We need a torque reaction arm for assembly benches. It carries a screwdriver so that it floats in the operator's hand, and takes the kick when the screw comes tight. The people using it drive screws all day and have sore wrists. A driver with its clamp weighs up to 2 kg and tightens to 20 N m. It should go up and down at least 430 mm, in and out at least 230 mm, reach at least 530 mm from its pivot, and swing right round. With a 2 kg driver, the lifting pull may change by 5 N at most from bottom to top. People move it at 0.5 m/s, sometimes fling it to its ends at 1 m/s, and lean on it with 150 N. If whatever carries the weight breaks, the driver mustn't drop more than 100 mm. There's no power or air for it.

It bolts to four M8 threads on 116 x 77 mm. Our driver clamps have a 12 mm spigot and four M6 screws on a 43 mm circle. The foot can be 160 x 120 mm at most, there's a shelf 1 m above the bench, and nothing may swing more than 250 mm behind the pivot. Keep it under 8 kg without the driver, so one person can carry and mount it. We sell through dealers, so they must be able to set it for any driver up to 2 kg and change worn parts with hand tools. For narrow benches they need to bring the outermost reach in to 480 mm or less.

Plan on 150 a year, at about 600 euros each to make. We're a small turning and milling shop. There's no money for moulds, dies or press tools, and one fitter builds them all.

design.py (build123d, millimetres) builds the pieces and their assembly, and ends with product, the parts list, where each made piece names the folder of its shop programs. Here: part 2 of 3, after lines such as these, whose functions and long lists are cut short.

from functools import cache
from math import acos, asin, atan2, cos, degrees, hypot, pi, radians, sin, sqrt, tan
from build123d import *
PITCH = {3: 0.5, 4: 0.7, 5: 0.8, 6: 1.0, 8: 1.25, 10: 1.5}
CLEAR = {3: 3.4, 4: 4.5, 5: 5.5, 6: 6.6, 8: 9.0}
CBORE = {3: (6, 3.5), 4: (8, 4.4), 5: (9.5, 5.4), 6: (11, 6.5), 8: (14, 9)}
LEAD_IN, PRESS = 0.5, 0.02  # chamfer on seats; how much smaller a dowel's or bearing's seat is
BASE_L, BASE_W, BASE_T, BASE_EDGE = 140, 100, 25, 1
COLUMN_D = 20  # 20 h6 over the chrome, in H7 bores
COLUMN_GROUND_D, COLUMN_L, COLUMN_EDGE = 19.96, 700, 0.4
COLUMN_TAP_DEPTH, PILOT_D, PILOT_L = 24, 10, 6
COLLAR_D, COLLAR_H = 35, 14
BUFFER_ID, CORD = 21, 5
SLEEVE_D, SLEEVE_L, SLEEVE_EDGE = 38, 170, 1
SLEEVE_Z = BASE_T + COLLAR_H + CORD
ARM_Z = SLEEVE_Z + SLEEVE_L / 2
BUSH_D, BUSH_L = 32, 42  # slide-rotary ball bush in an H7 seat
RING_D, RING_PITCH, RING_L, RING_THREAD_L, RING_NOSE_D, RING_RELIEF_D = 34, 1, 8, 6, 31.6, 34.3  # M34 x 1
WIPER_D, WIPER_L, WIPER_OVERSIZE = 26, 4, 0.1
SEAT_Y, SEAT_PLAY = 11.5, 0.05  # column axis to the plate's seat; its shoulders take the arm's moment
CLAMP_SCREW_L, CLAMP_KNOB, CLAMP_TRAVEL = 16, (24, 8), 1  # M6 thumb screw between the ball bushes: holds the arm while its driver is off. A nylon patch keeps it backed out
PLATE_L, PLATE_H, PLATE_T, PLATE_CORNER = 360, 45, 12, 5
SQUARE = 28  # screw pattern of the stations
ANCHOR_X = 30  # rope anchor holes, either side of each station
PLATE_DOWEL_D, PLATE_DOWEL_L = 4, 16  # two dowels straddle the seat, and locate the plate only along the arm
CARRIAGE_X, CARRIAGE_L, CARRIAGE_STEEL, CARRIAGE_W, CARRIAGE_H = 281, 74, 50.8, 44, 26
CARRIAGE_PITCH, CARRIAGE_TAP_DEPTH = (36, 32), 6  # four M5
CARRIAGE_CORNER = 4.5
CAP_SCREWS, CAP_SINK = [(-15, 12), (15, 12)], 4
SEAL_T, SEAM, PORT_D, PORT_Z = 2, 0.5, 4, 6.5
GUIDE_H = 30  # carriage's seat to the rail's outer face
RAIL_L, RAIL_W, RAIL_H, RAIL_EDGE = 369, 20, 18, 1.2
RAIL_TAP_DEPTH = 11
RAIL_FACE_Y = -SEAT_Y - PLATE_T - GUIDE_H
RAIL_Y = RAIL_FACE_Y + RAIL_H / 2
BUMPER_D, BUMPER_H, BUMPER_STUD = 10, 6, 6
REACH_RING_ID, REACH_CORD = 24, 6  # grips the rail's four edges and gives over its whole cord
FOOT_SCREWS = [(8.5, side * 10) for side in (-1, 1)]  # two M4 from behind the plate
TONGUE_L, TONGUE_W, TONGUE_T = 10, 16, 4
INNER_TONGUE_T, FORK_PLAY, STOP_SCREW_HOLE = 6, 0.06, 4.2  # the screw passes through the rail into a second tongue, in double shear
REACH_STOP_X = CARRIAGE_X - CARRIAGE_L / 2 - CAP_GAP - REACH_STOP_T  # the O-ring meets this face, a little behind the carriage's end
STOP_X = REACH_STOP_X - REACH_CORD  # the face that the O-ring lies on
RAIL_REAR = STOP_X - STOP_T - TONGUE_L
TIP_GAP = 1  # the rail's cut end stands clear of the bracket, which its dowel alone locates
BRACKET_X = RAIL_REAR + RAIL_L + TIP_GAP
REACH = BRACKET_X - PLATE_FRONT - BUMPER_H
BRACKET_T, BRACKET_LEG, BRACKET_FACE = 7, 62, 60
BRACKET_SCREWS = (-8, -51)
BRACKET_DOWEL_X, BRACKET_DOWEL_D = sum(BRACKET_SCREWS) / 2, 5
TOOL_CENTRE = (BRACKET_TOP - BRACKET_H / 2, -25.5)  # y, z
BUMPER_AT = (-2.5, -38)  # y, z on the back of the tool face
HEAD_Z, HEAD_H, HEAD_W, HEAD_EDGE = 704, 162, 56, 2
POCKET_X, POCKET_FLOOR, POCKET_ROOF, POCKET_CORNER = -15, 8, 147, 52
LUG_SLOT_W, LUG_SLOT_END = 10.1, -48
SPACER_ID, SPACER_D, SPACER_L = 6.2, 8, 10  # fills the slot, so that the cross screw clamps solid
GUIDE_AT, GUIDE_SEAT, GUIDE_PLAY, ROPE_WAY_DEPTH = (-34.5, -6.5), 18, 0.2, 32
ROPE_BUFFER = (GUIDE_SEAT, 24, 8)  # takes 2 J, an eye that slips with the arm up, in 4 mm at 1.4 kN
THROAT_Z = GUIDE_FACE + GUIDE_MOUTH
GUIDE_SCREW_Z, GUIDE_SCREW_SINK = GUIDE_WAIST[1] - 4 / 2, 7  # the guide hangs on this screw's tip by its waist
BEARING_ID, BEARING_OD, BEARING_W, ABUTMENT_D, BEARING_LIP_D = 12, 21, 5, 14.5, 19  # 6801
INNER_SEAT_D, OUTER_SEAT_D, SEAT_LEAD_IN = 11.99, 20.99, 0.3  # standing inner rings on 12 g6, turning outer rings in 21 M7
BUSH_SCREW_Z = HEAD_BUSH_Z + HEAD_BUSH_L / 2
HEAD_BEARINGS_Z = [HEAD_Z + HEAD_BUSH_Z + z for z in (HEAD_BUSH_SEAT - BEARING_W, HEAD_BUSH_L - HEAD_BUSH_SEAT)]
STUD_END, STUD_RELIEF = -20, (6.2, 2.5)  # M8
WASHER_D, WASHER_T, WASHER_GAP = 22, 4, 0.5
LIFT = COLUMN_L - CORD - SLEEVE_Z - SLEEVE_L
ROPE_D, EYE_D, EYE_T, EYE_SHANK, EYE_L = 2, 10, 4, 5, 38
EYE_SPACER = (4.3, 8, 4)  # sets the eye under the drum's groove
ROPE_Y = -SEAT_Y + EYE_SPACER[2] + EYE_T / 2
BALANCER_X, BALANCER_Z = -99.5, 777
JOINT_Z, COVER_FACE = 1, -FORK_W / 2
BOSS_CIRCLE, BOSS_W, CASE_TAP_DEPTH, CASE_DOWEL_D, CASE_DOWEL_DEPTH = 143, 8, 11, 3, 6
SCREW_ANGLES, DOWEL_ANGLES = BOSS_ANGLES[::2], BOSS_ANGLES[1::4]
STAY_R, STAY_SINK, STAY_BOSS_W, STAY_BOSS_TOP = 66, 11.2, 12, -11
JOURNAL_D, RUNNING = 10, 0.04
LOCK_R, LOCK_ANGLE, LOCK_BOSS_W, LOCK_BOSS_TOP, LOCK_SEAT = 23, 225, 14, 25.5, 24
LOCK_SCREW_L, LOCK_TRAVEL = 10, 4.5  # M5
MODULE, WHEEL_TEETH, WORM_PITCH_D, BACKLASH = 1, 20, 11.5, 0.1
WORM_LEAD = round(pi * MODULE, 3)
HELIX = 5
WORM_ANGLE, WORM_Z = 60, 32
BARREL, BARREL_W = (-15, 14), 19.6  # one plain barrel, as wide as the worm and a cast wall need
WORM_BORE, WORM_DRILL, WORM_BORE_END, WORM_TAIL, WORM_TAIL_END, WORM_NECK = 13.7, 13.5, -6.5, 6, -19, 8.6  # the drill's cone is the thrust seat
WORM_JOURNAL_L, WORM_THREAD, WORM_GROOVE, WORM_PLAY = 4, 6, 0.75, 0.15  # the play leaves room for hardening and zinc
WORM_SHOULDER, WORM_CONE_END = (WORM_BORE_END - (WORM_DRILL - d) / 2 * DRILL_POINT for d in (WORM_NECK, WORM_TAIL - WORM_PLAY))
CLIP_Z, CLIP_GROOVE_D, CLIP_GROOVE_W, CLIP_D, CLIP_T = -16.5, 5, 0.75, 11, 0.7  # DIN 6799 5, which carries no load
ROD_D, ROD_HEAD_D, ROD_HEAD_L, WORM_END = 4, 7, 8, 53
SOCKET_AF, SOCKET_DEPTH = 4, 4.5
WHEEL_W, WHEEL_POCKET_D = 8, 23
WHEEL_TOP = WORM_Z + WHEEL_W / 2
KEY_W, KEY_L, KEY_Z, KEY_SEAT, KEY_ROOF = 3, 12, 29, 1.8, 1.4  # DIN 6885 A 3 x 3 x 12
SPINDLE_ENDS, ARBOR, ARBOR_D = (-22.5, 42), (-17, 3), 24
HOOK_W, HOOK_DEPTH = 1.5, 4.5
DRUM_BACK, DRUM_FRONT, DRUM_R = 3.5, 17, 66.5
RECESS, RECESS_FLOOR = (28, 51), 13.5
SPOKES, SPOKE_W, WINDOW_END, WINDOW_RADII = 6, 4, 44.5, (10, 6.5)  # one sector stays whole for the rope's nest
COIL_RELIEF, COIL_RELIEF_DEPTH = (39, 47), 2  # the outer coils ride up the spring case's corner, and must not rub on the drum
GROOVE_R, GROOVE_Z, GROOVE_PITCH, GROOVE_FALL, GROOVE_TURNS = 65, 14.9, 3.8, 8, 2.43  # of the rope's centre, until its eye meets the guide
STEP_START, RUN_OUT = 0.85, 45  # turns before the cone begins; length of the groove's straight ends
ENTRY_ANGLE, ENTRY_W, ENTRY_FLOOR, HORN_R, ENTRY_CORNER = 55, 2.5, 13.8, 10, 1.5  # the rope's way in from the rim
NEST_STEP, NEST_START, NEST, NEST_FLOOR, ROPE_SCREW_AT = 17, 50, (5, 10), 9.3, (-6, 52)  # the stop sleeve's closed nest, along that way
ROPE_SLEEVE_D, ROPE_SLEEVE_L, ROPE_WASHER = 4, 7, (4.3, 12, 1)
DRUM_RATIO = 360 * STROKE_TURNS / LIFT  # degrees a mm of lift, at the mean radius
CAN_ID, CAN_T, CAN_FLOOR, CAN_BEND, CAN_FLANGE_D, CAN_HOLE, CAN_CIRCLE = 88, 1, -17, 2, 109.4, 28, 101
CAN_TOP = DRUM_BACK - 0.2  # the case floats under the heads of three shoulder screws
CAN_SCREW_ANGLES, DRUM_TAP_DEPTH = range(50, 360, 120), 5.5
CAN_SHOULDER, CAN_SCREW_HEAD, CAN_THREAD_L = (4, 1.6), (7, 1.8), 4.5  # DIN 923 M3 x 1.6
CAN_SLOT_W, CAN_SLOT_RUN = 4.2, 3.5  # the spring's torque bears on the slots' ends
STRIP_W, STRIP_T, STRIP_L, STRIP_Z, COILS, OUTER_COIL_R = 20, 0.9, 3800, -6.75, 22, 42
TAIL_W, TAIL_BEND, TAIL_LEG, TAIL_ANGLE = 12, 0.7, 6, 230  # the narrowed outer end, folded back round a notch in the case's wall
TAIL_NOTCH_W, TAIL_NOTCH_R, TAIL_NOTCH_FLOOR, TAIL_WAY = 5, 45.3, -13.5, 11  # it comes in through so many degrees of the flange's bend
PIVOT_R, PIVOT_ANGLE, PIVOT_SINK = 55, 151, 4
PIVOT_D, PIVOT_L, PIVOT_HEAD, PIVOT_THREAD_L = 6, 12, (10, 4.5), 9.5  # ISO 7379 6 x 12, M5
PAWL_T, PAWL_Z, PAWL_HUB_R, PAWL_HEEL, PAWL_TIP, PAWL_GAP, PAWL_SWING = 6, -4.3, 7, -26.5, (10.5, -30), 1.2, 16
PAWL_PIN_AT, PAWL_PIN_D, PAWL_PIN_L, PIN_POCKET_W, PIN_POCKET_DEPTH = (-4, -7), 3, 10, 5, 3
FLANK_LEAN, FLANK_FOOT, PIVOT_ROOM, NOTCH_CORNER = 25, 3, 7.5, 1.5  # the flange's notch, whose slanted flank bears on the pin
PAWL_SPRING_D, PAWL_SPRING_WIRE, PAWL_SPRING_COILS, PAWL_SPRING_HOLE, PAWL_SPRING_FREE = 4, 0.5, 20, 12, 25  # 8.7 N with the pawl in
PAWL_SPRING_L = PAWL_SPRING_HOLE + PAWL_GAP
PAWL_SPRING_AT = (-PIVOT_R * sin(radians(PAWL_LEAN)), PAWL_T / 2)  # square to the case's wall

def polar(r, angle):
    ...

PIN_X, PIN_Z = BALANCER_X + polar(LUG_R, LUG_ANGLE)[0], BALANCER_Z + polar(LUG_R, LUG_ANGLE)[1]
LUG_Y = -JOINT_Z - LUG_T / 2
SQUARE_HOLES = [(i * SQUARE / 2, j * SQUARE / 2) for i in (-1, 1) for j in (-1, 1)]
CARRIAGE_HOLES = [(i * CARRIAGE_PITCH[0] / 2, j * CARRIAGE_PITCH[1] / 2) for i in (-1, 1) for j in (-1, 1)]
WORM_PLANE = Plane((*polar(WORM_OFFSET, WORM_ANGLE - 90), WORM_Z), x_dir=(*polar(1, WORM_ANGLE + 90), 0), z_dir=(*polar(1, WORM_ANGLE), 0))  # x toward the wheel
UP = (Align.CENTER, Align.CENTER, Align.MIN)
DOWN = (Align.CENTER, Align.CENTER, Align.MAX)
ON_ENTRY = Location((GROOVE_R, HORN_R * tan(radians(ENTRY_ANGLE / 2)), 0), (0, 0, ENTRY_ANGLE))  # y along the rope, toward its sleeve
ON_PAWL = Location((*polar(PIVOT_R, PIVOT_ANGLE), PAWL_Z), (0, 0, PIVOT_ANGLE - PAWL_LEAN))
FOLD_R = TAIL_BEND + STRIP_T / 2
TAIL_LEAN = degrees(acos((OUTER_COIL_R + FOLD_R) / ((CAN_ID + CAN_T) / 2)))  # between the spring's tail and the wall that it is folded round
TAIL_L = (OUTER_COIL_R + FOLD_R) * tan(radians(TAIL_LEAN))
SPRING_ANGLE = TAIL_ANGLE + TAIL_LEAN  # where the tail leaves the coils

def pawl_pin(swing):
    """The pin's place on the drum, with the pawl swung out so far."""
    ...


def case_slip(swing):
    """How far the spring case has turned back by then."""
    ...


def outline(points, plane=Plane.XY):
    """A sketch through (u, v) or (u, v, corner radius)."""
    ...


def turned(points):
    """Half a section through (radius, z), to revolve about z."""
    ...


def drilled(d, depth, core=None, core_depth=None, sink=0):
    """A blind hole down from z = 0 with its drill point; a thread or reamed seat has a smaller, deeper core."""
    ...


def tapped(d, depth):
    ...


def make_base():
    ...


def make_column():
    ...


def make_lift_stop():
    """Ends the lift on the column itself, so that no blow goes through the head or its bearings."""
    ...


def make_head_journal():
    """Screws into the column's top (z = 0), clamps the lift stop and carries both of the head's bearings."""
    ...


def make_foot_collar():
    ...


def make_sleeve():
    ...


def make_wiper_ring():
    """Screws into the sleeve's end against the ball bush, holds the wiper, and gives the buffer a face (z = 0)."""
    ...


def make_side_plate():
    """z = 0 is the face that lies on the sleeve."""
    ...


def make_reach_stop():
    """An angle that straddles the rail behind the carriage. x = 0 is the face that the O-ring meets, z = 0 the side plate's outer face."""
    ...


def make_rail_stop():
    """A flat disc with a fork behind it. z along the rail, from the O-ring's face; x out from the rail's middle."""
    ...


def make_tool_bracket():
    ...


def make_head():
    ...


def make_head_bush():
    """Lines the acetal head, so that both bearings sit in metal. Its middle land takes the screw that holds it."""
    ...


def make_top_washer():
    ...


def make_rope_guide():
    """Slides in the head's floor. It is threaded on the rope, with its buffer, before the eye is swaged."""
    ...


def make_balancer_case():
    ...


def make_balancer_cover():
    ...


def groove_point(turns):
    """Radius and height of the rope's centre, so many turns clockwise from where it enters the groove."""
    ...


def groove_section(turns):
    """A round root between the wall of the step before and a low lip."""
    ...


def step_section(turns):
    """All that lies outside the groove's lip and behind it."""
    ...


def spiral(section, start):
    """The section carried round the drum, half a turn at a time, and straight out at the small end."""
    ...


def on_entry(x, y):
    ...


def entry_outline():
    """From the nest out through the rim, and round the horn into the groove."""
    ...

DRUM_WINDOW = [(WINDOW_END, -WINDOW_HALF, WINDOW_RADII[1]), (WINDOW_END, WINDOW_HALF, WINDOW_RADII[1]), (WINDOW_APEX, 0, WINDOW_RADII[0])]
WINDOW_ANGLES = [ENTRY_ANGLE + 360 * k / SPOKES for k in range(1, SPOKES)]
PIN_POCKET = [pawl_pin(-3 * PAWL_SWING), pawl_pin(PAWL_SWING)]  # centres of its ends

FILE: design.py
def make_drum():
    seat, lip, c = OUTER_SEAT_D / 2, BEARING_LIP_D / 2, SEAT_LEAD_IN
    with BuildPart() as drum:
        revolve(turned([(seat + c, DRUM_BACK), (DRUM_R, DRUM_BACK), (DRUM_R, DRUM_FRONT), (RECESS[1], DRUM_FRONT), (RECESS[1], RECESS_FLOOR),
                        (RECESS[0], RECESS_FLOOR), (RECESS[0], DRUM_FRONT), (seat + c, DRUM_FRONT), (seat, DRUM_FRONT - c), (seat, DRUM_FRONT - BEARING_W),
                        (lip, DRUM_FRONT - BEARING_W), (lip, DRUM_BACK + BEARING_W), (seat, DRUM_BACK + BEARING_W), (seat, DRUM_BACK + c)]), Axis.Z)
        with BuildSketch():
            with PolarLocations(0, len(WINDOW_ANGLES), WINDOW_ANGLES[0], 360 - 360 / SPOKES):
                add(outline(DRUM_WINDOW))
        extrude(amount=DRUM_FRONT, mode=Mode.SUBTRACT)
        with BuildSketch(Plane.XY.offset(DRUM_BACK)):
            Circle(COIL_RELIEF[1])
            Circle(COIL_RELIEF[0], mode=Mode.SUBTRACT)
        extrude(amount=COIL_RELIEF_DEPTH, mode=Mode.SUBTRACT)
        with BuildSketch(Plane.XY.offset(DRUM_BACK)):
            SlotArc(Edge.make_line(*PIN_POCKET), PIN_POCKET_W)
        extrude(amount=PIN_POCKET_DEPTH, mode=Mode.SUBTRACT)
        with Locations(*[Location((*polar(CAN_CIRCLE / 2, a), DRUM_BACK), (180, 0, 0)) for a in CAN_SCREW_ANGLES]):
            add(tapped(3, DRUM_TAP_DEPTH), mode=Mode.SUBTRACT)
        with Locations(Location((*polar(PIVOT_R, PIVOT_ANGLE), DRUM_BACK), (180, 0, 0))):
            CounterBoreHole(5 / 2, PIVOT_D / 2, PIVOT_SINK)  # M5
        for cut in spiral(groove_section, 0) + spiral(step_section, STEP_START):
            add(cut, mode=Mode.SUBTRACT)
        extrude(groove_section(0), RUN_OUT, dir=(0, 1, 0), mode=Mode.SUBTRACT)
        extrude(outline(entry_outline(), Plane.XY.offset(ENTRY_FLOOR)), DRUM_FRONT, dir=(0, 0, 1), mode=Mode.SUBTRACT)
        with BuildSketch(Plane(ON_ENTRY).offset(NEST_FLOOR)):
            SlotCenterPoint((0, (NEST_STEP + NEST_START) / 2), (0, NEST_STEP), ENTRY_W)
            with Locations((0, NEST_START + NEST[1] / 2)):
                RectangleRounded(*NEST, ENTRY_CORNER)
        extrude(amount=DRUM_FRONT, mode=Mode.SUBTRACT)
        with Locations(on_entry(*ROPE_SCREW_AT)):
            Hole(4 / 2)  # M4
    return drum.part


ON_FLANK = Location((*pawl_pin(0), 0), (0, 0, PIVOT_ANGLE + FLANK_LEAN)) * Pos(0, -PAWL_PIN_D / 2)  # x outward along the flank, from where the pin bears
TAIL_NOTCH_ANGLE = TAIL_ANGLE - degrees((TAIL_NOTCH_W / 2 + sqrt(TAIL_BEND ** 2 - (CAN_T / 2) ** 2)) / ((CAN_ID + CAN_T) / 2))
CAN_SLOT_MID = (CAN_SLOT_RUN + CAN_SLOT_W - CAN_SHOULDER[0]) / 2  # from the screw that lies at its end


def pawl_notch():
    """Counter-clockwise, from outside the flange: in past the pivot, and out along the flank."""
    foot, end = (tuple((ON_FLANK * Pos(x, 0)).position)[:2] for x in (-FLANK_FOOT, 3 * FLANK_FOOT))
    mouth, corner = (tuple((Rot(0, 0, PIVOT_ANGLE) * Pos(x, PIVOT_ROOM)).position)[:2] for x in (PIVOT_R + FLANK_FOOT, hypot(*foot)))
    return [mouth, (*corner, NOTCH_CORNER), (*foot, NOTCH_CORNER), end]


def make_spring_case():
    r, t, b = CAN_ID / 2, CAN_T, CAN_BEND
    with BuildPart() as can:
        revolve(turned([(CAN_HOLE / 2, CAN_FLOOR), (r, CAN_FLOOR, b), (r, CAN_TOP, b + t), (CAN_FLANGE_D / 2, CAN_TOP), (CAN_FLANGE_D / 2, CAN_TOP - t),
                        (r + t, CAN_TOP - t, b), (r + t, CAN_FLOOR - t, b + t), (CAN_HOLE / 2, CAN_FLOOR - t)]), Axis.Z)
        with BuildSketch(Plane.XY.offset(CAN_TOP)):
            with Locations(*[Rot(0, 0, a) * Pos(CAN_CIRCLE / 2, CAN_SLOT_MID) for a in CAN_SCREW_ANGLES]):
                SlotCenterToCenter(CAN_SLOT_RUN, CAN_SLOT_W, 90)
            add(outline(pawl_notch()))
            SlotArc(Edge.make_circle(TAIL_NOTCH_R, start_angle=TAIL_NOTCH_ANGLE, end_angle=TAIL_NOTCH_ANGLE + TAIL_WAY), TAIL_NOTCH_W)
        extrude(amount=-t - b, mode=Mode.SUBTRACT)
        with BuildSketch(Plane.XY.offset(CAN_TOP)):
            SlotArc(Edge.make_line(polar(r - b, TAIL_NOTCH_ANGLE), polar(TAIL_NOTCH_R, TAIL_NOTCH_ANGLE)), TAIL_NOTCH_W)
        extrude(amount=TAIL_NOTCH_FLOOR - CAN_TOP, mode=Mode.SUBTRACT)
    return can.part


def pawl_outline():
    """Counter-clockwise: heel, tip, and the corner in which the hub is rounded."""
    (x, y), r = PAWL_TIP, PAWL_HUB_R
    way = atan2(y, x) + acos(r / hypot(x, y))  # normal of the back, which touches the hub
    return [(-r, PAWL_HEEL, 2), (x, y, 1), (-r, r * (1 + cos(way)) / sin(way), r)]


def make_pawl():
    """About its pivot; its straight side, toward -x, faces the spring case."""
    with BuildPart() as pawl:
        extrude(outline(pawl_outline()), PAWL_T, dir=(0, 0, 1))
        Hole((PIVOT_D + PRESS) / 2)
        with Locations(PAWL_PIN_AT):
            Hole((PAWL_PIN_D - PRESS) / 2)
        with Locations(Location((-PAWL_HUB_R, *PAWL_SPRING_AT), (0, -90, 0))):
            add(drilled(PAWL_SPRING_D + 0.2, PAWL_SPRING_HOLE), mode=Mode.SUBTRACT)
    return pawl.part


def make_pawl_spring():
    return make_ring(PAWL_SPRING_D - 2 * PAWL_SPRING_WIRE, PAWL_SPRING_D, PAWL_SPRING_L)


def make_spindle():
    r, seat, c = (JOURNAL_D - RUNNING) / 2, INNER_SEAT_D / 2, LEAD_IN
    rear, front = SPINDLE_ENDS
    with BuildPart() as spindle:
        revolve(turned([(0, rear), (r - c, rear), (r, rear + c), (r, ARBOR[0]), (ARBOR_D / 2, ARBOR[0]), (ARBOR_D / 2, ARBOR[1]),
                        (ABUTMENT_D / 2, ARBOR[1]), (ABUTMENT_D / 2, DRUM_BACK), (seat, DRUM_BACK), (seat, DRUM_FRONT - 0.2 - c),
                        (seat - c, DRUM_FRONT - 0.2), (r, DRUM_FRONT - 0.2), (r, front - c), (r - c, front), (0, front)]), Axis.Z)
        with BuildSketch(Plane.YZ.offset(JOURNAL_D / 2 - KEY_SEAT)):
            with Locations((0, KEY_Z)):
                SlotOverall(KEY_L, KEY_W, rotation=90)
        extrude(amount=KEY_W, mode=Mode.SUBTRACT)
        with Locations((ARBOR_D / 2, 0, 0)):  # slot for the spring's inner hook
            Box(2 * HOOK_DEPTH, HOOK_W, -2 * ARBOR[0] + 2, mode=Mode.SUBTRACT)
    return spindle.part


def wheel_teeth():
    """Involute teeth of 20 degrees, one centred on x."""
    pitch = MODULE * WHEEL_TEETH / 2
    base, tip, root = pitch * cos(radians(20)), pitch + MODULE, pitch - 1.25 * MODULE
    involute = lambda r: degrees(tan(acos(base / r)) - acos(base / r))
    flank = [(r, degrees((pi * MODULE / 2 - BACKLASH) / 2 / pitch) + involute(pitch) - involute(r)) for r in (base, pitch, tip)]
    with BuildSketch() as teeth:
        with BuildLine():
            for k in range(WHEEL_TEETH):
                a, step = 360 * k / WHEEL_TEETH, 360 / WHEEL_TEETH
                for side in (-1, 1):
                    Line(polar(root, a + side * flank[0][1]), polar(base, a + side * flank[0][1]))
                    ThreePointArc(*[polar(r, a + side * w) for r, w in flank])
                ThreePointArc(polar(tip, a - flank[-1][1]), polar(tip, a), polar(tip, a + flank[-1][1]))
                ThreePointArc(polar(root, a + flank[0][1]), polar(root, a + step / 2), polar(root, a + step - flank[0][1]))
        make_face()
    return teeth.sketch.face()


def make_worm_wheel():
    # A helical gear at the worm's lead angle. It meets the worm at a point (2300 MPa with the rated tool), so both are hardened
    twist = degrees(WHEEL_W * tan(radians(HELIX)) / (MODULE * WHEEL_TEETH / 2))
    teeth = Solid.extrude_linear_with_rotation(wheel_teeth(), (0, 0, 0), (0, 0, WHEEL_W), twist)
    with BuildPart() as wheel:
        with Locations(Location((0, 0, WHEEL_TOP - WHEEL_W), (0, 0, -twist / 2))):
            add(teeth)
        with Locations((0, 0, DRUM_FRONT)):
            Cylinder(ABUTMENT_D / 2, WHEEL_TOP - WHEEL_W - DRUM_FRONT, align=UP)
        with Locations((0, 0, WHEEL_TOP)):
            Hole(JOURNAL_D / 2)
        Box(JOURNAL_D / 2 + KEY_ROOF, KEY_W, 2 * WHEEL_TOP, align=(Align.MIN, Align.CENTER, Align.MIN), mode=Mode.SUBTRACT)
    return wheel.part


WORM_ROOT_R, WORM_TIP_R = WORM_PITCH_D / 2 - 1.25 * MODULE, WORM_PITCH_D / 2 + MODULE
WORM_CREST = WORM_THREAD - (WORM_TIP_R - WORM_NECK / 2)  # both ends are coned at 45 degrees, so that the thread runs out blunt
SOCKET_DRILL = SOCKET_AF + 0.1


def make_worm():
    """z along its axis, from the mesh toward the socket. Its coned shoulder bears in the floor of the bore."""
    journal, neck, tail, head, c = (WORM_BORE - WORM_PLAY) / 2, WORM_NECK / 2, (WORM_TAIL - WORM_PLAY) / 2, ROD_HEAD_D / 2, SEAT_LEAD_IN
    flare = (WORM_TIP_R + 0.2 - WORM_ROOT_R) * tan(radians(20))
    with BuildPart() as groove:  # one turn
        with BuildLine() as path:
            Helix(WORM_LEAD, WORM_LEAD, WORM_PITCH_D / 2)
        sweep(turned([(WORM_ROOT_R, -WORM_GROOVE / 2), (WORM_TIP_R + 0.2, -WORM_GROOVE / 2 - flare),
                      (WORM_TIP_R + 0.2, WORM_GROOVE / 2 + flare), (WORM_ROOT_R, WORM_GROOVE / 2)]), path.line, is_frenet=True)
    with BuildPart() as worm:
        revolve(turned([(0, WORM_TAIL_END), (tail - c, WORM_TAIL_END), (tail, WORM_TAIL_END + c), (tail, CLIP_Z), (CLIP_GROOVE_D / 2, CLIP_Z),
                        (CLIP_GROOVE_D / 2, CLIP_Z + CLIP_GROOVE_W), (tail, CLIP_Z + CLIP_GROOVE_W), (tail, WORM_CONE_END), (neck, WORM_SHOULDER),
                        (neck, -WORM_THREAD), (WORM_TIP_R, -WORM_CREST), (WORM_TIP_R, WORM_CREST), (neck, WORM_THREAD), (neck, BARREL[1] - WORM_JOURNAL_L),
                        (journal, BARREL[1] - WORM_JOURNAL_L), (journal, BARREL[1]), (ROD_D / 2, BARREL[1]), (ROD_D / 2, WORM_END - ROD_HEAD_L),
                        (head, WORM_END - ROD_HEAD_L), (head, WORM_END - c), (head - c, WORM_END), (0, WORM_END)]), Axis.Z)
        for k in range(-3, 3):
            with Locations((0, 0, k * WORM_LEAD)):
                add(groove.part, mode=Mode.SUBTRACT)
        with Locations((0, 0, WORM_END)):
            add(drilled(SOCKET_DRILL, SOCKET_DEPTH + 1), mode=Mode.SUBTRACT)
        with BuildSketch(Plane.XY.offset(WORM_END)):
            RegularPolygon(SOCKET_AF / 2, 6, major_radius=False)
        extrude(amount=-SOCKET_DEPTH, mode=Mode.SUBTRACT)
    return worm.part


# ---------------------------------------------------------------- bought pieces

def rail_section(play=0):
    """y across, z from the rail's inner face to its outer one; a waist each side between the ball tracks."""
    w, e, p = RAIL_W / 2 + play, RAIL_EDGE, play
    side = [(w - 1.8, -p), (w, 1.8 - p), (w, 3.5 + p), (w - 2.5, 6 + p), (w - 2.5, 9.5 - p), (w, 12 - p), (w, RAIL_H - e + p), (w - e, RAIL_H + p)]
    return outline(side + [(-y, z) for y, z in reversed(side)], Plane.YZ)


RAIL_HOLES = [BRACKET_X - RAIL_REAR + x for x in BRACKET_SCREWS]


def make_rail():
    with BuildPart() as rail:
        extrude(rail_section(), RAIL_L, dir=(1, 0, 0))
        with Locations(*[(x, 0, RAIL_H) for x in RAIL_HOLES]):
            Hole(4 / 2, RAIL_TAP_DEPTH)
        with Locations((BRACKET_X - RAIL_REAR + BRACKET_DOWEL_X, 0, RAIL_H)):
            Hole((BRACKET_DOWEL_D - PRESS) / 2, 9)
        with Locations((TONGUE_L / 2, 0, RAIL_H)):
            Hole(STOP_SCREW_HOLE / 2)
    return rail.part


def make_carriage():
    w = CARRIAGE_W / 2
    side = [(w - 1, 0), (w, 1), (w, 5), (w - 0.6, 5.6), (w - 0.6, CARRIAGE_H - CARRIAGE_CORNER), (w - 0.6 - CARRIAGE_CORNER, CARRIAGE_H)]
    with BuildPart() as carriage:
        extrude(outline(side + [(-y, z) for y, z in reversed(side)], Plane.YZ), CARRIAGE_STEEL / 2, both=True)
        extrude(Pos(0, 0, GUIDE_H - RAIL_H) * rail_section(0.05), CARRIAGE_L, both=True, mode=Mode.SUBTRACT)
        with Locations(*CARRIAGE_HOLES):
            Hole(5 / 2, CARRIAGE_TAP_DEPTH)
        with Locations(*[Location((side * CARRIAGE_STEEL / 2, y, z), (0, side * 90, 0)) for side in (-1, 1) for y, z in CAP_SCREWS]):
            Hole(3 / 2, CARRIAGE_TAP_DEPTH)
    return carriage.part


def make_carriage_cap():
    """Ball return cap with a seam before its end seal, and a grease port in its end and in each side."""
    w, length = CARRIAGE_W / 2 - 0.6, (CARRIAGE_L - CARRIAGE_STEEL) / 2
    with BuildPart() as cap:
        for inset, start, end in ((0, 0, length - SEAL_T - SEAM), (2 * SEAM, 0, length), (0.4, length - SEAL_T, length)):
            side = [(w - inset - 1, 0.5 + inset), (w - inset, 1.5 + inset), (w - inset, CARRIAGE_H - CARRIAGE_CORNER), (w - inset - CARRIAGE_CORNER, CARRIAGE_H)]
            extrude(outline(side + [(-y, z) for y, z in reversed(side)], Plane.YZ.offset(start)), end - start, dir=(1, 0, 0))
        extrude(Pos(0, 0, GUIDE_H - RAIL_H) * rail_section(0.05), CARRIAGE_L, both=True, mode=Mode.SUBTRACT)
        with Locations(Plane.YZ.offset(length)):
            with Locations((0, PORT_Z)):
                Hole(PORT_D / 2, 3)
            with Locations(*CAP_SCREWS):
                CounterBoreHole(CLEAR[3] / 2, 3.1, CAP_SINK)
        with Locations(*[Location(((length - SEAL_T) / 2, side * w, PORT_Z), (-side * 90, 0, 0)) for side in (-1, 1)]):
            Hole(PORT_D / 2, 1)
    return cap.part


def make_ring(bore, outside, width):
    with BuildPart() as ring:
        Cylinder(outside / 2, width, align=UP)
        Hole(bore / 2)
    return ring.part


def make_ball_bush():
    with BuildPart() as bush:
        add(make_ring(COLUMN_D + 0.02, BUSH_D, BUSH_L))
        chamfer(bush.edges().filter_by(GeomType.CIRCLE), LEAD_IN)
    return bush.part


def make_wiper():
    r = (WIPER_D + WIPER_OVERSIZE) / 2
    with BuildPart() as wiper:
        revolve(turned([(r, 0), (r, WIPER_L), (COLUMN_D / 2 + 1.2, WIPER_L), (COLUMN_D / 2 + 1.2, 2.5),
                        (COLUMN_D / 2, 1), (COLUMN_D / 2, 0.5), (COLUMN_D / 2 + 1, 0)]), Axis.Z)
    return wiper.part


def make_e_clip():
    """DIN 6799, open toward +x."""
    with BuildPart() as clip:
        with BuildSketch():
            Circle(CLIP_D / 2)
            Circle(CLIP_GROOVE_D / 2, mode=Mode.SUBTRACT)
            Rectangle(CLIP_D, 0.82 * CLIP_GROOVE_D, align=(Align.MIN, Align.CENTER), mode=Mode.SUBTRACT)
        extrude(amount=CLIP_T)
    return clip.part


def make_o_ring(bore, cord):
    with BuildPart() as ring:
        Torus((bore + cord) / 2, cord / 2)
    return ring.part


def make_bumper():
    with BuildPart() as bumper:
        Cylinder(BUMPER_D / 2, BUMPER_H, align=UP)
        fillet(bumper.edges().sort_by(Axis.Z)[-1], 1.5)
        Cylinder(4 / 2, BUMPER_STUD, align=DOWN)
    return bumper.part


def make_rope_eye():
    """Swaged eye: its hole along z, the rope leaving along y."""
    with BuildPart() as eye:
        revolve(outline([(0, 3), (1.5, 3), (EYE_SHANK / 2, 9), (EYE_SHANK / 2, EYE_L - 2), (ROPE_D / 2 + 0.3, EYE_L), (0, EYE_L)]), Axis.Y)
        Cylinder(EYE_D / 2, EYE_T)
        Hole(4.3 / 2)
    return eye.part


def make_power_spring():
    """Hooked in the arbor, then clockwise out to a narrowed tail, which is folded back round the spring case's wall."""
    # Evenly spaced, as wound for a middling tool; real coils bunch on the arbor and at the wall
    first, t = ARBOR_D / 2 + STRIP_T / 2 + 0.05, STRIP_T
    crossings = [first, first] + [first + (OUTER_COIL_R - first) * k / (2 * COILS) for k in range(2, 2 * COILS + 1)]
    with BuildPart() as spring:
        with BuildSketch():
            with BuildLine():
                for side in (-t / 2, t / 2):
                    for k, (a, b) in enumerate(zip(crossings, crossings[1:])):
                        way = -1 if k % 2 else 1
                        ThreePointArc((way * (a + side), 0), (way * (a - b) / 2, -way * ((a + b) / 2 + side)), (-way * (b + side), 0))
                for r in (first, OUTER_COIL_R):
                    Line((r - t / 2, 0), (r + t / 2, 0))
            make_face()
            with Locations((first + t / 2, 0)):
                Rectangle(HOOK_DEPTH + t - 0.2, t, align=(Align.MAX, Align.MAX))
        extrude(amount=STRIP_W / 2, both=True)
        with BuildSketch():
            with Locations((OUTER_COIL_R + FOLD_R, -TAIL_L)):
                Circle(TAIL_BEND + t)
                Circle(TAIL_BEND, mode=Mode.SUBTRACT)
                Polygon((0, 0), polar(TAIL_LEG, -TAIL_LEAN), (0, TAIL_LEG), (-TAIL_LEG, 0), align=None, mode=Mode.SUBTRACT)
                with Locations(Rot(0, 0, -TAIL_LEAN) * Pos(FOLD_R, TAIL_LEG / 2)):
                    Rectangle(t, TAIL_LEG)
            with Locations((OUTER_COIL_R, 0)):
                Rectangle(t, TAIL_L, align=(Align.CENTER, Align.MAX))
        extrude(amount=TAIL_W / 2, both=True)
    return spring.part


def make_key():
    with BuildPart() as key:
        with BuildSketch(Plane.YZ):
            SlotOverall(KEY_L, KEY_W, rotation=90)
        extrude(amount=KEY_W)
    return key.part


def make_dowel(d, length):
    with BuildPart() as dowel:
        Cylinder(d / 2, length, align=UP)
        chamfer(dowel.edges().filter_by(GeomType.CIRCLE), d / 10)
    return dowel.part


def make_screw(kind, d, length):
    """ISO 4762 cap, ISO 7380 button, ISO 10642 countersunk or ISO 4026 set screw."""
    r, tip = d / 2, 0.12 * d
    head = {3: 5.5, 4: 7, 5: 8.5, 6: 10}.get(d, 0) / 2
    section, top, key = {
        "cap": ([(r, 0), (head, 0), (head, 0.9 * d), (head - 0.1 * d, d), (0, d)], d, {3: 2.5, 4: 3, 5: 4, 6: 5}),
        "button": ([(r, 0), (0.95 * d, 0), (0.95 * d, 0.1 * d), (0.75 * d, 0.38 * d), (0.42 * d, 0.55 * d), (0, 0.55 * d)], 0.55 * d, {3: 2, 4: 2.5}),
        "countersunk": ([(r, -0.62 * d), (1.12 * d, 0), (0, 0)], 0, {5: 3}),
        "set": ([(r, 0), (0, 0)], 0, {6: 3, 10: 5})}[kind]
    with BuildPart() as screw:
        revolve(turned([(0, -length), (r - tip, -length), (r, tip - length), *section]), Axis.Z)
        with BuildSketch(Plane.XY.offset(top)):
            RegularPolygon(key[d] / 2, 6, major_radius=False)
        extrude(amount=-0.45 * d, mode=Mode.SUBTRACT)
    return screw.part


def make_lift_clamp():
    """Knurled thumb screw; z = 0 is its knob's underside."""
    (knob, height), r = CLAMP_KNOB, 6 / 2
    with BuildPart() as screw:
        revolve(turned([(0, -CLAMP_SCREW_L), (r - LEAD_IN, -CLAMP_SCREW_L), (r, LEAD_IN - CLAMP_SCREW_L), (r, 0),
                        (knob / 2, 0, 1), (knob / 2, height, 1), (0, height)]), Axis.Z)
    return screw.part


def make_drum_screw():
    """DIN 923 slotted pan head screw; z = 0 is the face on which its shoulder seats."""
    (shoulder, neck), (head, height), end = CAN_SHOULDER, CAN_SCREW_HEAD, -CAN_THREAD_L
    with BuildPart() as screw:
        revolve(turned([(0, end), (3 / 2 - LEAD_IN, end), (3 / 2, end + LEAD_IN), (3 / 2, 0), (shoulder / 2, 0), (shoulder / 2, neck),
                        (head / 2, neck), (head / 2, neck + height, LEAD_IN), (0, neck + height)]), Axis.Z)
        with Locations((0, 0, neck + height)):
            Box(head + 1, 0.8, height / 2, align=DOWN, mode=Mode.SUBTRACT)
    return screw.part


def make_pivot_screw():
    """ISO 7379 shoulder screw; its shoulder is f9."""
    shoulder, (head, top), end = (PIVOT_D - PRESS) / 2, PIVOT_HEAD, -PIVOT_L - PIVOT_THREAD_L
    with BuildPart() as screw:
        revolve(turned([(0, end), (5 / 2 - LEAD_IN, end), (5 / 2, end + LEAD_IN), (5 / 2, -PIVOT_L), (shoulder, -PIVOT_L), (shoulder, 0),
                        (head / 2, 0), (head / 2, top - LEAD_IN), (head / 2 - LEAD_IN, top), (0, top)]), Axis.Z)
        with BuildSketch(Plane.XY.offset(top)):
            RegularPolygon(3 / 2, 6, major_radius=False)
        extrude(amount=-2.5, mode=Mode.SUBTRACT)
    return screw.part


if __name__ == "__main__":
    SIDE, FLIP, FORWARD = Rot(90, 0, 0), Rot(180, 0, 0), Rot(0, 90, 0)
    sleeve_ends = [Pos(0, 0, SLEEVE_Z), Pos(0, 0, SLEEVE_Z + SLEEVE_L) * FLIP]

    on_plate = Pos(0, -SEAT_Y, ARM_Z) * SIDE
    on_clamp = Pos(0, COLUMN_GROUND_D / 2 + CLAMP_TRAVEL + CLAMP_SCREW_L, ARM_Z) * Rot(-90, 0, 0)
    on_carriage = on_plate * Pos(CARRIAGE_X, 0, PLATE_T)
    on_rail = Pos(RAIL_REAR, RAIL_FACE_Y + RAIL_H, ARM_Z) * SIDE
    on_bracket = on_rail * Pos(RAIL_L + TIP_GAP, 0, RAIL_H)
    on_stop = Plane((STOP_X, RAIL_Y, ARM_Z), x_dir=(0, -1, 0), z_dir=(1, 0, 0)).location
    on_head = Pos(0, 0, HEAD_Z)
    on_top = Pos(0, 0, HEAD_Z + HEAD_H + WASHER_GAP)
    in_balancer = Pos(BALANCER_X, 0, BALANCER_Z) * SIDE
    on_worm = in_balancer * WORM_PLANE.location
    on_lock = in_balancer * Pos(*polar(LOCK_R, LOCK_ANGLE), LOCK_SEAT + LOCK_TRAVEL)
    on_spindle, on_pawl, on_nest = in_balancer * Rot(0, 0, SPRING_ANGLE), in_balancer * ON_PAWL, in_balancer * ON_ENTRY
    on_rope_screw = on_nest * Pos(*ROPE_SCREW_AT, RECESS_FLOOR)
    on_pawl_spring = on_pawl * Pos(-PAWL_HUB_R - PAWL_GAP, *PAWL_SPRING_AT) * FORWARD
    worm_phase = -WHEEL_TEETH * (SPRING_ANGLE - WORM_ANGLE + 90)  # a groove of the worm faces a tooth
    bearing_places = [Pos(0, 0, HEAD_BEARINGS_Z[1]), in_balancer * Pos(0, 0, DRUM_BACK), in_balancer * Pos(0, 0, DRUM_FRONT - BEARING_W), Pos(0, 0, HEAD_BEARINGS_Z[0])]
    sleeve_z = NEST_FLOOR + ROPE_SLEEVE_D / 2

    buffer, wiper_ring, wiper, ball_bush, carriage_cap = make_o_ring(BUFFER_ID, CORD), make_wiper_ring(), make_wiper(), make_ball_bush(), make_carriage_cap()
    inner_ring, outer_ring = make_ring(BEARING_ID, 14.9, BEARING_W), make_ring(15.2, BEARING_OD, BEARING_W)
    plate_screw, bracket_screw, carriage_screw = make_screw("cap", 4, 20), make_screw("cap", 4, 12), make_screw("cap", 5, 12)
    cover_screw, drum_screw, cap_screw, keeper_screw = make_screw("cap", 3, 30), make_drum_screw(), make_screw("button", 3, 12), make_screw("button", 4, 8)
    plate_dowel, case_dowel = make_dowel(PLATE_DOWEL_D, PLATE_DOWEL_L), make_dowel(CASE_DOWEL_D, 10)

    assembly = Compound(children=[
        Pos(0, 0, 0) * make_base(),  # Base-1
        Pos(0, 0, 0) * make_column(),  # Column-1
        Pos(COLUMN_GROUND_D / 2 + 16, 0, BASE_T / 2) * FORWARD * make_screw("set", 10, 16),  # Column screw-1
        Pos(0, 0, COLUMN_L) * make_lift_stop(),  # Lift stop-1
        Pos(0, 0, COLUMN_L) * make_head_journal(),  # Head journal-1
        Pos(0, 0, BASE_T) * make_foot_collar(),  # Foot collar-1
        Pos(0, COLUMN_GROUND_D / 2 + 6, BASE_T + COLLAR_H / 2) * Rot(-90, 0, 0) * make_screw("set", 6, 6),  # Collar screw-1
        Pos(0, 0, SLEEVE_Z - CORD / 2) * buffer,  # Lift buffer-1
        Pos(0, 0, SLEEVE_Z + SLEEVE_L + CORD / 2) * buffer,  # Lift buffer-2
        Pos(0, 0, ARM_Z) * make_sleeve(),  # Sleeve-1
        *[end * Pos(0, 0, RING_L) * ball_bush for end in sleeve_ends],  # Ball bush
        *[end * wiper_ring for end in sleeve_ends],  # Wiper ring
        *[end * Pos(0, 0, RING_L - WIPER_L) * wiper for end in sleeve_ends],  # Wiper
        on_clamp * make_lift_clamp(),  # Lift clamp-1
        on_plate * make_side_plate(),  # Side plate-1
        *[on_plate * Pos(side * SQUARE / 2, 0, PLATE_T - PLATE_DOWEL_L) * plate_dowel for side in (-1, 1)],  # Plate dowel
        *[on_plate * Pos(x, y, PLATE_T - CBORE[4][1]) * plate_screw for x, y in SQUARE_HOLES],  # Plate screw
        on_plate * Pos(-ANCHOR_X, 0, -EYE_SPACER[2]) * make_ring(*EYE_SPACER),  # Eye spacer-1
        on_plate * Pos(-ANCHOR_X, 0, -EYE_SPACER[2] - EYE_T / 2) * make_rope_eye(),  # Rope eye-1
        on_plate * Pos(-ANCHOR_X, 0, -EYE_SPACER[2] - EYE_T) * FLIP * make_screw("cap", 4, 16),  # Anchor screw-1
        on_carriage * make_carriage(),  # Carriage-1
        *[on_carriage * Rot(0, 0, a) * Pos(CARRIAGE_STEEL / 2, 0) * carriage_cap for a in (180, 0)],  # Carriage cap
        *[on_carriage * Rot(0, 0, a) * Pos(CARRIAGE_L / 2 - CAP_SINK, y, z) * FORWARD * cap_screw for a in (180, 0) for y, z in CAP_SCREWS],  # Cap screw
        *[on_plate * Pos(CARRIAGE_X + x, y, CBORE[5][1]) * FLIP * carriage_screw for x, y in CARRIAGE_HOLES],  # Carriage screw
        on_plate * Pos(REACH_STOP_X, 0, PLATE_T) * make_reach_stop(),  # Reach stop-1
        *[on_plate * Pos(REACH_STOP_X + x, y) * FLIP * bracket_screw for x, y in FOOT_SCREWS],  # Reach stop screw
        on_rail * make_rail(),  # Rail-1
        on_stop * make_rail_stop(),  # Rail stop-1
        on_stop * Pos(0, 0, REACH_CORD / 2) * make_o_ring(REACH_RING_ID, REACH_CORD),  # Reach buffer-1
        on_rail * Pos(TONGUE_L / 2, 0, RAIL_H + TONGUE_T) * make_screw("button", 4, 30),  # Stop screw-1
        on_bracket * make_tool_bracket(),  # Tool bracket-1
        on_bracket * Pos(BRACKET_DOWEL_X, 0, -9) * make_dowel(BRACKET_DOWEL_D, 16),  # Bracket dowel-1
        *[on_bracket * Pos(x, 0, BRACKET_T - CBORE[4][1]) * bracket_screw for x in BRACKET_SCREWS],  # Bracket screw
        on_bracket * Pos(0, *BUMPER_AT) * Rot(0, -90, 0) * make_bumper(),  # Bumper-1
        on_head * make_head(),  # Head-1
        on_head * Pos(0, 0, BUSH_SCREW_Z) * make_head_bush(),  # Head bush-1
        on_head * Pos(POCKET_X, 0, BUSH_SCREW_Z) * Rot(0, -90, 0) * keeper_screw,  # Bush screw-1
        on_head * Pos(*GUIDE_AT) * make_rope_guide(),  # Rope guide-1
        on_head * Pos(*GUIDE_AT, -ROPE_BUFFER[2]) * make_ring(*ROPE_BUFFER),  # Rope buffer-1
        on_head * Pos(GUIDE_AT[0], HEAD_W / 2 - GUIDE_SCREW_SINK, GUIDE_SCREW_Z) * Rot(-90, 0, 0) * plate_screw,  # Guide screw-1
        *[place * inner_ring for place in bearing_places],  # Bearing inner ring
        *[place * outer_ring for place in bearing_places],  # Bearing outer ring
        on_top * make_top_washer(),  # Top washer-1
        on_top * Pos(0, 0, WASHER_T) * make_screw("cap", 5, 20),  # Top screw-1
        Pos(PIN_X, LUG_Y + LUG_SLOT_W / 2, PIN_Z) * SIDE * make_ring(SPACER_ID, SPACER_D, SPACER_L),  # Lug spacer-1
        Pos(PIN_X, CBORE[6][1] - HEAD_W / 2, PIN_Z) * SIDE * make_screw("cap", 6, 40),  # Cross screw-1
        in_balancer * Pos(STAY_R, 0, -HEAD_W / 2) * FLIP * make_screw("countersunk", 5, 16),  # Stay screw-1
        in_balancer * make_balancer_case(),  # Balancer case-1
        in_balancer * make_balancer_cover(),  # Balancer cover-1
        *[in_balancer * Pos(*polar(BOSS_CIRCLE / 2, a), JOINT_Z + CASE_DOWEL_DEPTH - 10) * case_dowel for a in DOWEL_ANGLES],  # Case dowel
        *[in_balancer * Pos(*polar(BOSS_CIRCLE / 2, a), COVER_FACE + CBORE[3][1]) * FLIP * cover_screw for a in SCREW_ANGLES],  # Cover screw
        on_lock * make_screw("cap", 5, LOCK_SCREW_L),  # Lock screw-1
        in_balancer * make_drum(),  # Drum-1
        on_nest * Pos(0, NEST_START + 0.4, sleeve_z) * Rot(-90, 0, 0) * make_ring(ROPE_D, ROPE_SLEEVE_D, ROPE_SLEEVE_L),  # Rope sleeve-1
        on_rope_screw * make_ring(*ROPE_WASHER),  # Rope washer-1
        on_rope_screw * Pos(0, 0, ROPE_WASHER[2]) * keeper_screw,  # Rope screw-1
        in_balancer * make_spring_case(),  # Spring case-1
        *[in_balancer * Pos(*polar(CAN_CIRCLE / 2, a), DRUM_BACK) * FLIP * drum_screw for a in CAN_SCREW_ANGLES],  # Drum screw
        on_spindle * Pos(0, 0, STRIP_Z) * make_power_spring(),  # Power spring-1
        on_pawl * make_pawl(),  # Pawl-1
        on_pawl * Pos(*PAWL_PIN_AT) * make_dowel(PAWL_PIN_D, PAWL_PIN_L),  # Pawl pin-1
        on_pawl_spring * make_pawl_spring(),  # Pawl spring-1
        on_pawl * Pos(0, 0, DRUM_BACK + PIVOT_SINK - PIVOT_L - PAWL_Z) * FLIP * make_pivot_screw(),  # Pivot screw-1
        on_spindle * make_spindle(),  # Spindle-1
        on_spindle * Pos(JOURNAL_D / 2 - KEY_SEAT, 0, KEY_Z) * make_key(),  # Key-1
        on_spindle * make_worm_wheel(),  # Worm wheel-1
        on_worm * Rot(0, 0, worm_phase) * make_worm(),  # Worm-1
        on_worm * Pos(0, 0, CLIP_Z) * Rot(0, 0, -90) * make_e_clip(),  # Worm clip-1
    ])

    def at(place, x=0, y=0, z=0):
        return [round(v, 3) for v in (place * Pos(x, y, z)).position]

    def copies(name, count):
        return [f"{name}-{k + 1}" for k in range(count)]

    def made(name, material, finish, *threads):
        return {name: {"folder": name.lower().replace(" ", "_"), "material": material, "finish": finish} | ({"threads": list(threads)} if threads else {})}

    def thread(d, start, end, male=False, pitch=None):
        return {"male": male, "d": d, "pitch": pitch or PITCH[d], "from": list(start), "to": list(end)}

    def put(names, way=None, travel=None):
        step = {"put": [names] if isinstance(names, str) else names}
        return step | {"from": list(way), "travel": travel} if way else step

    ALU, POM, GUIDE = "aluminium 6061-T6", "acetal (POM)", f"ball profile rail guide size 20, one narrow block, plain rail {RAIL_L} with drilled and tapped ends"
    TOP, BELOW, NEAR, FAR, AHEAD, BEHIND = (0, 0, 1), (0, 0, -1), (0, -1, 0), (0, 1, 0), (1, 0, 0), (-1, 0, 0)
    tool_point = at(on_bracket, BRACKET_T, *TOOL_CENTRE)
    rope_foot, throat = [-ANCHOR_X, ROPE_Y, ARM_Z + EYE_L], at(on_head, *GUIDE_AT, THROAT_Z)

    def heading(angle):
        return [round(v, 5) for v in (cos(radians(angle)), 0, sin(radians(angle)))]

    def on_groove(turns):
        r, z = groove_point(turns)
        return [at(in_balancer, *polar(r, -360 * turns), z), heading(90 - 360 * turns)]

    worm_way, slip, lock_turn = heading(WORM_ANGLE), round(case_slip(PAWL_SWING), 2), 360 * LOCK_TRAVEL / PITCH[5]
    clamp_turn = 360 * CLAMP_TRAVEL / PITCH[6]

    product = {
        "name": "Bench torque reaction arm with profile rail and spring balancer",
        "yearly": 150,
        "pieces": {
            **made("Base", ALU, "#d2d2d2 anodised aluminium"),
            **made("Column", "hardened shaft steel", "chrome", thread(8, (0, 0, COLUMN_L - PILOT_L - 2), (0, 0, COLUMN_L - COLUMN_TAP_DEPTH))),
            **made("Lift stop", "free-cutting steel 11SMnPb30", "#ecebee zinc steel"),
            **made("Head journal", "free-cutting steel 11SMnPb30", "blackened steel", thread(8, (0, 0, -PILOT_L - STUD_RELIEF[1]), (0, 0, STUD_END), True)),
            **made("Foot collar", ALU, "#ecebee anodised aluminium"),
            **made("Sleeve", ALU, "#ecebee anodised aluminium",
                   *[thread(RING_D, (0, 0, side * SLEEVE_L / 2), (0, 0, side * (SLEEVE_L / 2 - RING_THREAD_L)), pitch=RING_PITCH) for side in (-1, 1)]),
            **made("Wiper ring", ALU, "#ecebee anodised aluminium", thread(RING_D, (0, 0, 0), (0, 0, RING_THREAD_L), True, RING_PITCH)),
            **made("Side plate", ALU, "#c0bdc4 anodised aluminium"),
            **made("Reach stop", "aluminium 7075-T6", "black anodised aluminium"),
            **made("Rail stop", ALU, "#d2d2d2 anodised aluminium"),
            **made("Tool bracket", ALU, "#ecebee anodised aluminium"),
            **made("Head", POM, "#77767b plastic"),
            **made("Head bush", ALU, "aluminium"),
            **made("Top washer", ALU, "#ecebee anodised aluminium"),
            **made("Rope guide", POM, "#77767b plastic"),
            **made("Balancer case", "aluminium A356", "#f1f1f6 paint"),
            **made("Balancer cover", "aluminium A356", "#f1f1f6 paint"),
            **made("Drum", ALU, "#77767b anodised aluminium"),
            **made("Spring case", "steel DC01", "zinc steel"),
            **made("Spindle", "steel C45", "blackened steel"),
            **made("Pawl", "steel C45", "blackened steel"),
            **made("Pawl spring", "spring steel", "steel"),
            **made("Worm wheel", "case-hardening steel 16MnCr5", "blackened steel"),
            **made("Worm", "steel C45", "zinc steel"),
            "Rail": {"bought": GUIDE, "material": "bearing steel 100Cr6", "finish": "#d3ced2 steel", "grams": 849,
                     "threads": [thread(4, (x, 0, RAIL_H), (x, 0, RAIL_H - RAIL_TAP_DEPTH)) for x in RAIL_HOLES]},
            "Carriage": {"bought": GUIDE, "material": "bearing steel 100Cr6", "finish": "#66656a steel", "grams": 230,
                         "threads": [thread(5, (x, y, 0), (x, y, CARRIAGE_TAP_DEPTH)) for x, y in CARRIAGE_HOLES]
                         + [thread(3, (side * CARRIAGE_STEEL / 2, y, z), (side * (CARRIAGE_STEEL / 2 - CARRIAGE_TAP_DEPTH), y, z))
                            for side in (-1, 1) for y, z in CAP_SCREWS]},
            "Carriage cap": {"bought": GUIDE, "material": POM, "finish": "black plastic"},
            "Ball bush": {"bought": "slide-rotary ball bush 20 x 32 x 42", "material": "bearing steel 100Cr6", "finish": "steel", "grams": 95},
            "Eye spacer": {"bought": "spacer sleeve {1} x {0} x {2}".format(*EYE_SPACER), "material": "mild steel S235", "finish": "zinc steel"},
            "Lug spacer": {"bought": f"spacer sleeve {SPACER_D} x {SPACER_ID} x {SPACER_L}", "material": "mild steel S235", "finish": "zinc steel"},
            "Wiper": {"bought": "shaft wiper G 20 x 26 x 4", "material": "rubber NBR", "finish": "black rubber"},
            "Lift buffer": {"bought": f"ORING {BUFFER_ID}x{CORD}"},
            "Reach buffer": {"bought": f"O-ring {REACH_RING_ID} x {REACH_CORD}, 90 Shore A", "material": "rubber NBR", "finish": "black rubber"},
            "Bumper": {"bought": "rubber buffer 10 x 6 with M4 x 6 stud", "material": "rubber NR", "finish": "black rubber",
                       "threads": [thread(4, (0, 0, 0), (0, 0, -BUMPER_STUD), True)]},
            "Rope eye": {"bought": "swage eye terminal for 2 mm wire rope", "material": "stainless steel 316", "finish": "stainless steel"},
            "Rope sleeve": {"bought": "swage stop sleeve for 2 mm wire rope", "material": "copper", "finish": "copper"},
            "Rope buffer": {"bought": "rubber sleeve {1} x {0} x {2}, 70 Shore A".format(*ROPE_BUFFER), "material": "rubber NBR", "finish": "black rubber"},
            "Rope washer": {"bought": "large washer ISO 7093 M4", "material": "mild steel S235", "finish": "zinc steel"},
            "Power spring": {"bought": f"flat spiral power spring {STRIP_W} x {STRIP_T} x {STRIP_L} with two hooks, 3.8 N m at 9 turns", "material": "spring steel",
                             "finish": "blackened steel", "flexible": True},
            "Pivot screw": {"bought": f"shoulder screw ISO 7379 {PIVOT_D} x {PIVOT_L}, M5", "material": "alloy steel 42CrMo4", "finish": "blackened steel",
                            "threads": [thread(5, (0, 0, -PIVOT_L), (0, 0, -PIVOT_L - PIVOT_THREAD_L), True)]},
            "Drum screw": {"bought": f"slotted shoulder screw DIN 923 M3 x {CAN_SHOULDER[1]}", "material": "free-cutting steel 11SMnPb30", "finish": "zinc steel",
                           "threads": [thread(3, (0, 0, 0), (0, 0, -CAN_THREAD_L), True)]},
            "Key": {"bought": "parallel key DIN 6885 A 3 x 3 x 12", "material": "steel C45", "finish": "steel"},
            "Bearing inner ring": {"bought": "BEARING 6801"},
            "Bearing outer ring": {"bought": "BEARING 6801"},
            "Column screw": {"bought": "ISO4026 M10x16"},
            "Collar screw": {"bought": "ISO4026 M6x6"},
            "Plate screw": {"bought": "ISO4762 M4x20", "finish": "zinc steel"},
            "Guide screw": {"bought": "ISO4762 M4x20", "finish": "zinc steel"},
            "Lock screw": {"bought": f"ISO4762 M5x{LOCK_SCREW_L}", "finish": "zinc steel"},
            "Lift clamp": {"bought": f"knurled thumb screw M6 x {CLAMP_SCREW_L} with brass tip", "material": "free-cutting steel 11SMnPb30", "finish": "zinc steel",
                           "threads": [thread(6, (0, 0, 0), (0, 0, -CLAMP_SCREW_L), True)]},
            "Anchor screw": {"bought": "ISO4762 M4x16", "finish": "zinc steel"},
            "Carriage screw": {"bought": "ISO4762 M5x12"},
            "Bracket screw": {"bought": "ISO4762 M4x12", "finish": "zinc steel"},
            "Reach stop screw": {"bought": "ISO4762 M4x12", "finish": "zinc steel"},
            "Stop screw": {"bought": "ISO7380 M4x30", "finish": "zinc steel"},
            "Top screw": {"bought": "ISO4762 M5x20", "finish": "zinc steel"},
            "Cross screw": {"bought": "ISO4762 M6x40", "finish": "zinc steel"},
            "Stay screw": {"bought": "ISO10642 M5x16", "finish": "zinc steel"},
            "Cover screw": {"bought": "ISO4762 M3x30", "finish": "zinc steel"},
            "Cap screw": {"bought": "ISO7380 M3x12"},
            "Rope screw": {"bought": "ISO7380 M4x8"},
            "Bush screw": {"bought": "ISO7380 M4x8"},
            "Plate dowel": {"bought": f"ISO2338 {PLATE_DOWEL_D}x{PLATE_DOWEL_L}"},
            "Bracket dowel": {"bought": "ISO2338 5x16"},
            "Case dowel": {"bought": "ISO2338 3x10"},
            "Pawl pin": {"bought": f"ISO2338 {PAWL_PIN_D}x{PAWL_PIN_L}"},
            "Worm clip": {"bought": f"DIN6799 {CLIP_GROOVE_D}"},
        },
        "bodies": {
            "stand": ["Base-1", "Column-1", "Column screw-1", "Foot collar-1", "Collar screw-1", "Lift buffer-1", "Lift stop-1", "Head journal-1",
                      "Bearing inner ring-1", "Bearing inner ring-4", "Top washer-1", "Top screw-1"],
            # Both lift buffers lie loose round the column; the upper one rides on the sleeve by its weight
            "arm": ["Sleeve-1", "Lift buffer-2", *copies("Ball bush", 2), *copies("Wiper ring", 2), *copies("Wiper", 2), "Side plate-1",
                    *copies("Plate dowel", 2), *copies("Plate screw", 4), "Eye spacer-1", "Rope eye-1", "Anchor screw-1", "Carriage-1",
                    *copies("Carriage cap", 2), *copies("Cap screw", 4), *copies("Carriage screw", 4), "Reach stop-1", *copies("Reach stop screw", 2)],
            "rail": ["Rail-1", "Rail stop-1", "Reach buffer-1", "Stop screw-1", "Tool bracket-1", "Bumper-1", "Bracket dowel-1", *copies("Bracket screw", 2)],
            # The rope guide moves only as far as its buffer gives
            "head": ["Head-1", "Head bush-1", "Bush screw-1", "Rope guide-1", "Rope buffer-1", "Guide screw-1", "Bearing outer ring-1", "Bearing outer ring-4",
                     "Cross screw-1", "Stay screw-1", "Balancer case-1", "Balancer cover-1", "Lug spacer-1", *copies("Case dowel", 2), *copies("Cover screw", 4)],
            "spindle": ["Spindle-1", "Key-1", "Worm wheel-1", "Bearing inner ring-2", "Bearing inner ring-3"],
            "drum": ["Drum-1", "Bearing outer ring-2", "Bearing outer ring-3", "Rope sleeve-1", "Rope washer-1", "Rope screw-1", *copies("Drum screw", 3), "Pivot screw-1"],
            # Only the power spring's outer end turns with its case; its inner end stays on the spindle
            "spring case": ["Spring case-1", "Power spring-1", "Pawl spring-1"],
            "pawl": ["Pawl-1", "Pawl pin-1"],
            "worm": ["Worm-1", "Worm clip-1"],
            "lock": ["Lock screw-1"],
            "clamp": ["Lift clamp-1"],
        },
        "joins": [
            *[[f"Wiper-{k}", f"Wiper ring-{k}", "press"] for k in (1, 2)],
            *[[f"Plate dowel-{k}", "Side plate-1", "press"] for k in (1, 2)],
            *[[f"Case dowel-{k}", "Balancer case-1", "press"] for k in (1, 2)],
            *[[f"Bearing outer ring-{k}", "Drum-1", "press"] for k in (2, 3)],
            *[[f"Bearing outer ring-{k}", "Head bush-1", "press"] for k in (1, 4)],
            ["Bracket dowel-1", "Rail-1", "press"],
            ["Pawl pin-1", "Pawl-1", "press"],
            ["Worm clip-1", "Worm-1", "snap"],
        ],
        "joints": [
            {"name": "column", "type": "turn-slide", "on": "stand", "moves": "arm", "at": [0, 0, ARM_Z], "axis": [0, 0, 1],
             "range": {"slide": [0, LIFT], "turn": [-180, 180]}},  # the swivel has no stop and goes on turning
            {"name": "reach", "type": "slide", "on": "arm", "moves": "rail", "at": [CARRIAGE_X, RAIL_Y, ARM_Z], "axis": [1, 0, 0], "range": [-REACH, 0]},
            {"name": "head swivel", "type": "hinge", "on": "stand", "moves": "head", "at": [0, 0, HEAD_Z + BUSH_SCREW_Z], "axis": [0, 0, 1]},
            {"name": "tension", "type": "hinge", "on": "head", "moves": "worm", "at": at(on_worm), "axis": worm_way},
            {"name": "spindle", "type": "hinge", "on": "head", "moves": "spindle", "at": at(in_balancer), "axis": list(NEAR)},
            {"name": "drum", "type": "hinge", "on": "spindle", "moves": "drum", "at": at(in_balancer, z=10), "axis": list(NEAR)},
            {"name": "slip", "type": "hinge", "on": "drum", "moves": "spring case", "at": at(in_balancer, z=CAN_TOP - CAN_T / 2), "axis": list(NEAR), "range": [-slip, 0]},
            {"name": "catch", "type": "hinge", "on": "drum", "moves": "pawl", "at": at(on_pawl, z=PAWL_T / 2), "axis": list(NEAR), "range": [0, PAWL_SWING]},
            {"name": "drum lock", "type": "screw", "on": "head", "moves": "lock", "at": at(on_lock, z=-LOCK_SCREW_L), "axis": list(FAR), "pitch": PITCH[5], "range": [0, lock_turn]},
            {"name": "lift clamp", "type": "screw", "on": "arm", "moves": "clamp", "at": at(on_clamp, z=-CLAMP_SCREW_L), "axis": list(NEAR), "pitch": PITCH[6], "range": [0, clamp_turn]},
        ],
        "stops": [
            {"joint": "column.slide", "at": 0, "between": ["Wiper ring-1", "Lift buffer-1"]},
            {"joint": "column.slide", "at": LIFT, "between": ["Lift buffer-2", "Lift stop-1"]},
            {"joint": "reach", "at": 0, "between": ["Reach buffer-1", "Reach stop-1"]},
            {"joint": "reach", "at": -REACH, "between": ["Bumper-1", "Side plate-1"]},
            {"joint": "slip", "at": 0, "between": ["Spring case-1", "Drum screw-1"]},
            {"joint": "catch", "at": PAWL_SWING, "between": ["Pawl-1", "Balancer cover-1"]},
            {"joint": "drum lock", "at": lock_turn, "between": ["Lock screw-1", "Balancer case-1"]},
            {"joint": "lift clamp", "at": clamp_turn, "between": ["Lift clamp-1", "Column-1"]},
        ],
        "followers": [{"joint": "catch", "between": ["Pawl pin-1", "Spring case-1"], "toward": 1}],
        "couples": [
            {"follows": "spindle", "drive": "tension", "ratio": -1 / WHEEL_TEETH, "between": ["Worm wheel-1", "Worm-1"]},
            {"follows": "drum", "drive": "column.slide", "ratio": DRUM_RATIO, "cable": True},  # the rope's radius falls from 65 to 55 over the lift
            # The rope's slant draws the head round. With the arm down it lags a quick swing by 60 degrees or so, and its grease lets it settle in line
            {"follows": "head swivel", "drive": "column.turn", "ratio": 1, "cable": True},
        ],
        "springs": [
            {"copy": "Power spring-1", "from": ["spindle", at(on_spindle, ARBOR_D / 2 - 1, -STRIP_T / 2, STRIP_Z)], "to": ["spring case", at(on_spindle, OUTER_COIL_R + FOLD_R, -TAIL_L - FOLD_R, STRIP_Z)]},
            {"copy": "Pawl spring-1", "from": ["spring case", at(on_pawl_spring)], "to": ["pawl", at(on_pawl_spring, z=PAWL_SPRING_L)]},
        ],
        # The arm is passive: no supply, driver or sensor. Its one cable is the balancer's wire rope
        "cables": [
            {"d": ROPE_D, "finish": "steel", "through": [
                ["arm", rope_foot, list(TOP)],
                ["head", throat, list(TOP)],
                ["head", *on_groove(1)],
                *[["drum", *on_groove(k / 12)] for k in range(11, -1, -1)],
                *[["drum", at(on_nest, 0, y, z), heading(ENTRY_ANGLE + 90)] for y, z in ((HORN_R / 2, GROOVE_Z), (NEST_STEP, GROOVE_Z), (NEST_START, sleeve_z))]]},
        ],
        # Threads in metal, but for the lock screw's and the lift clamp's, go in with medium threadlocker; bushes, spring, catch and worm are greased, and the head bush is filled with damping grease.
        "order": [
            put("Base-1"),
            put("Column-1", TOP, 30),
            put("Column screw-1", AHEAD, 25),
            put("Foot collar-1", TOP, 700),
            put("Collar screw-1", FAR, 10),
            put("Lift buffer-1", TOP, 700),
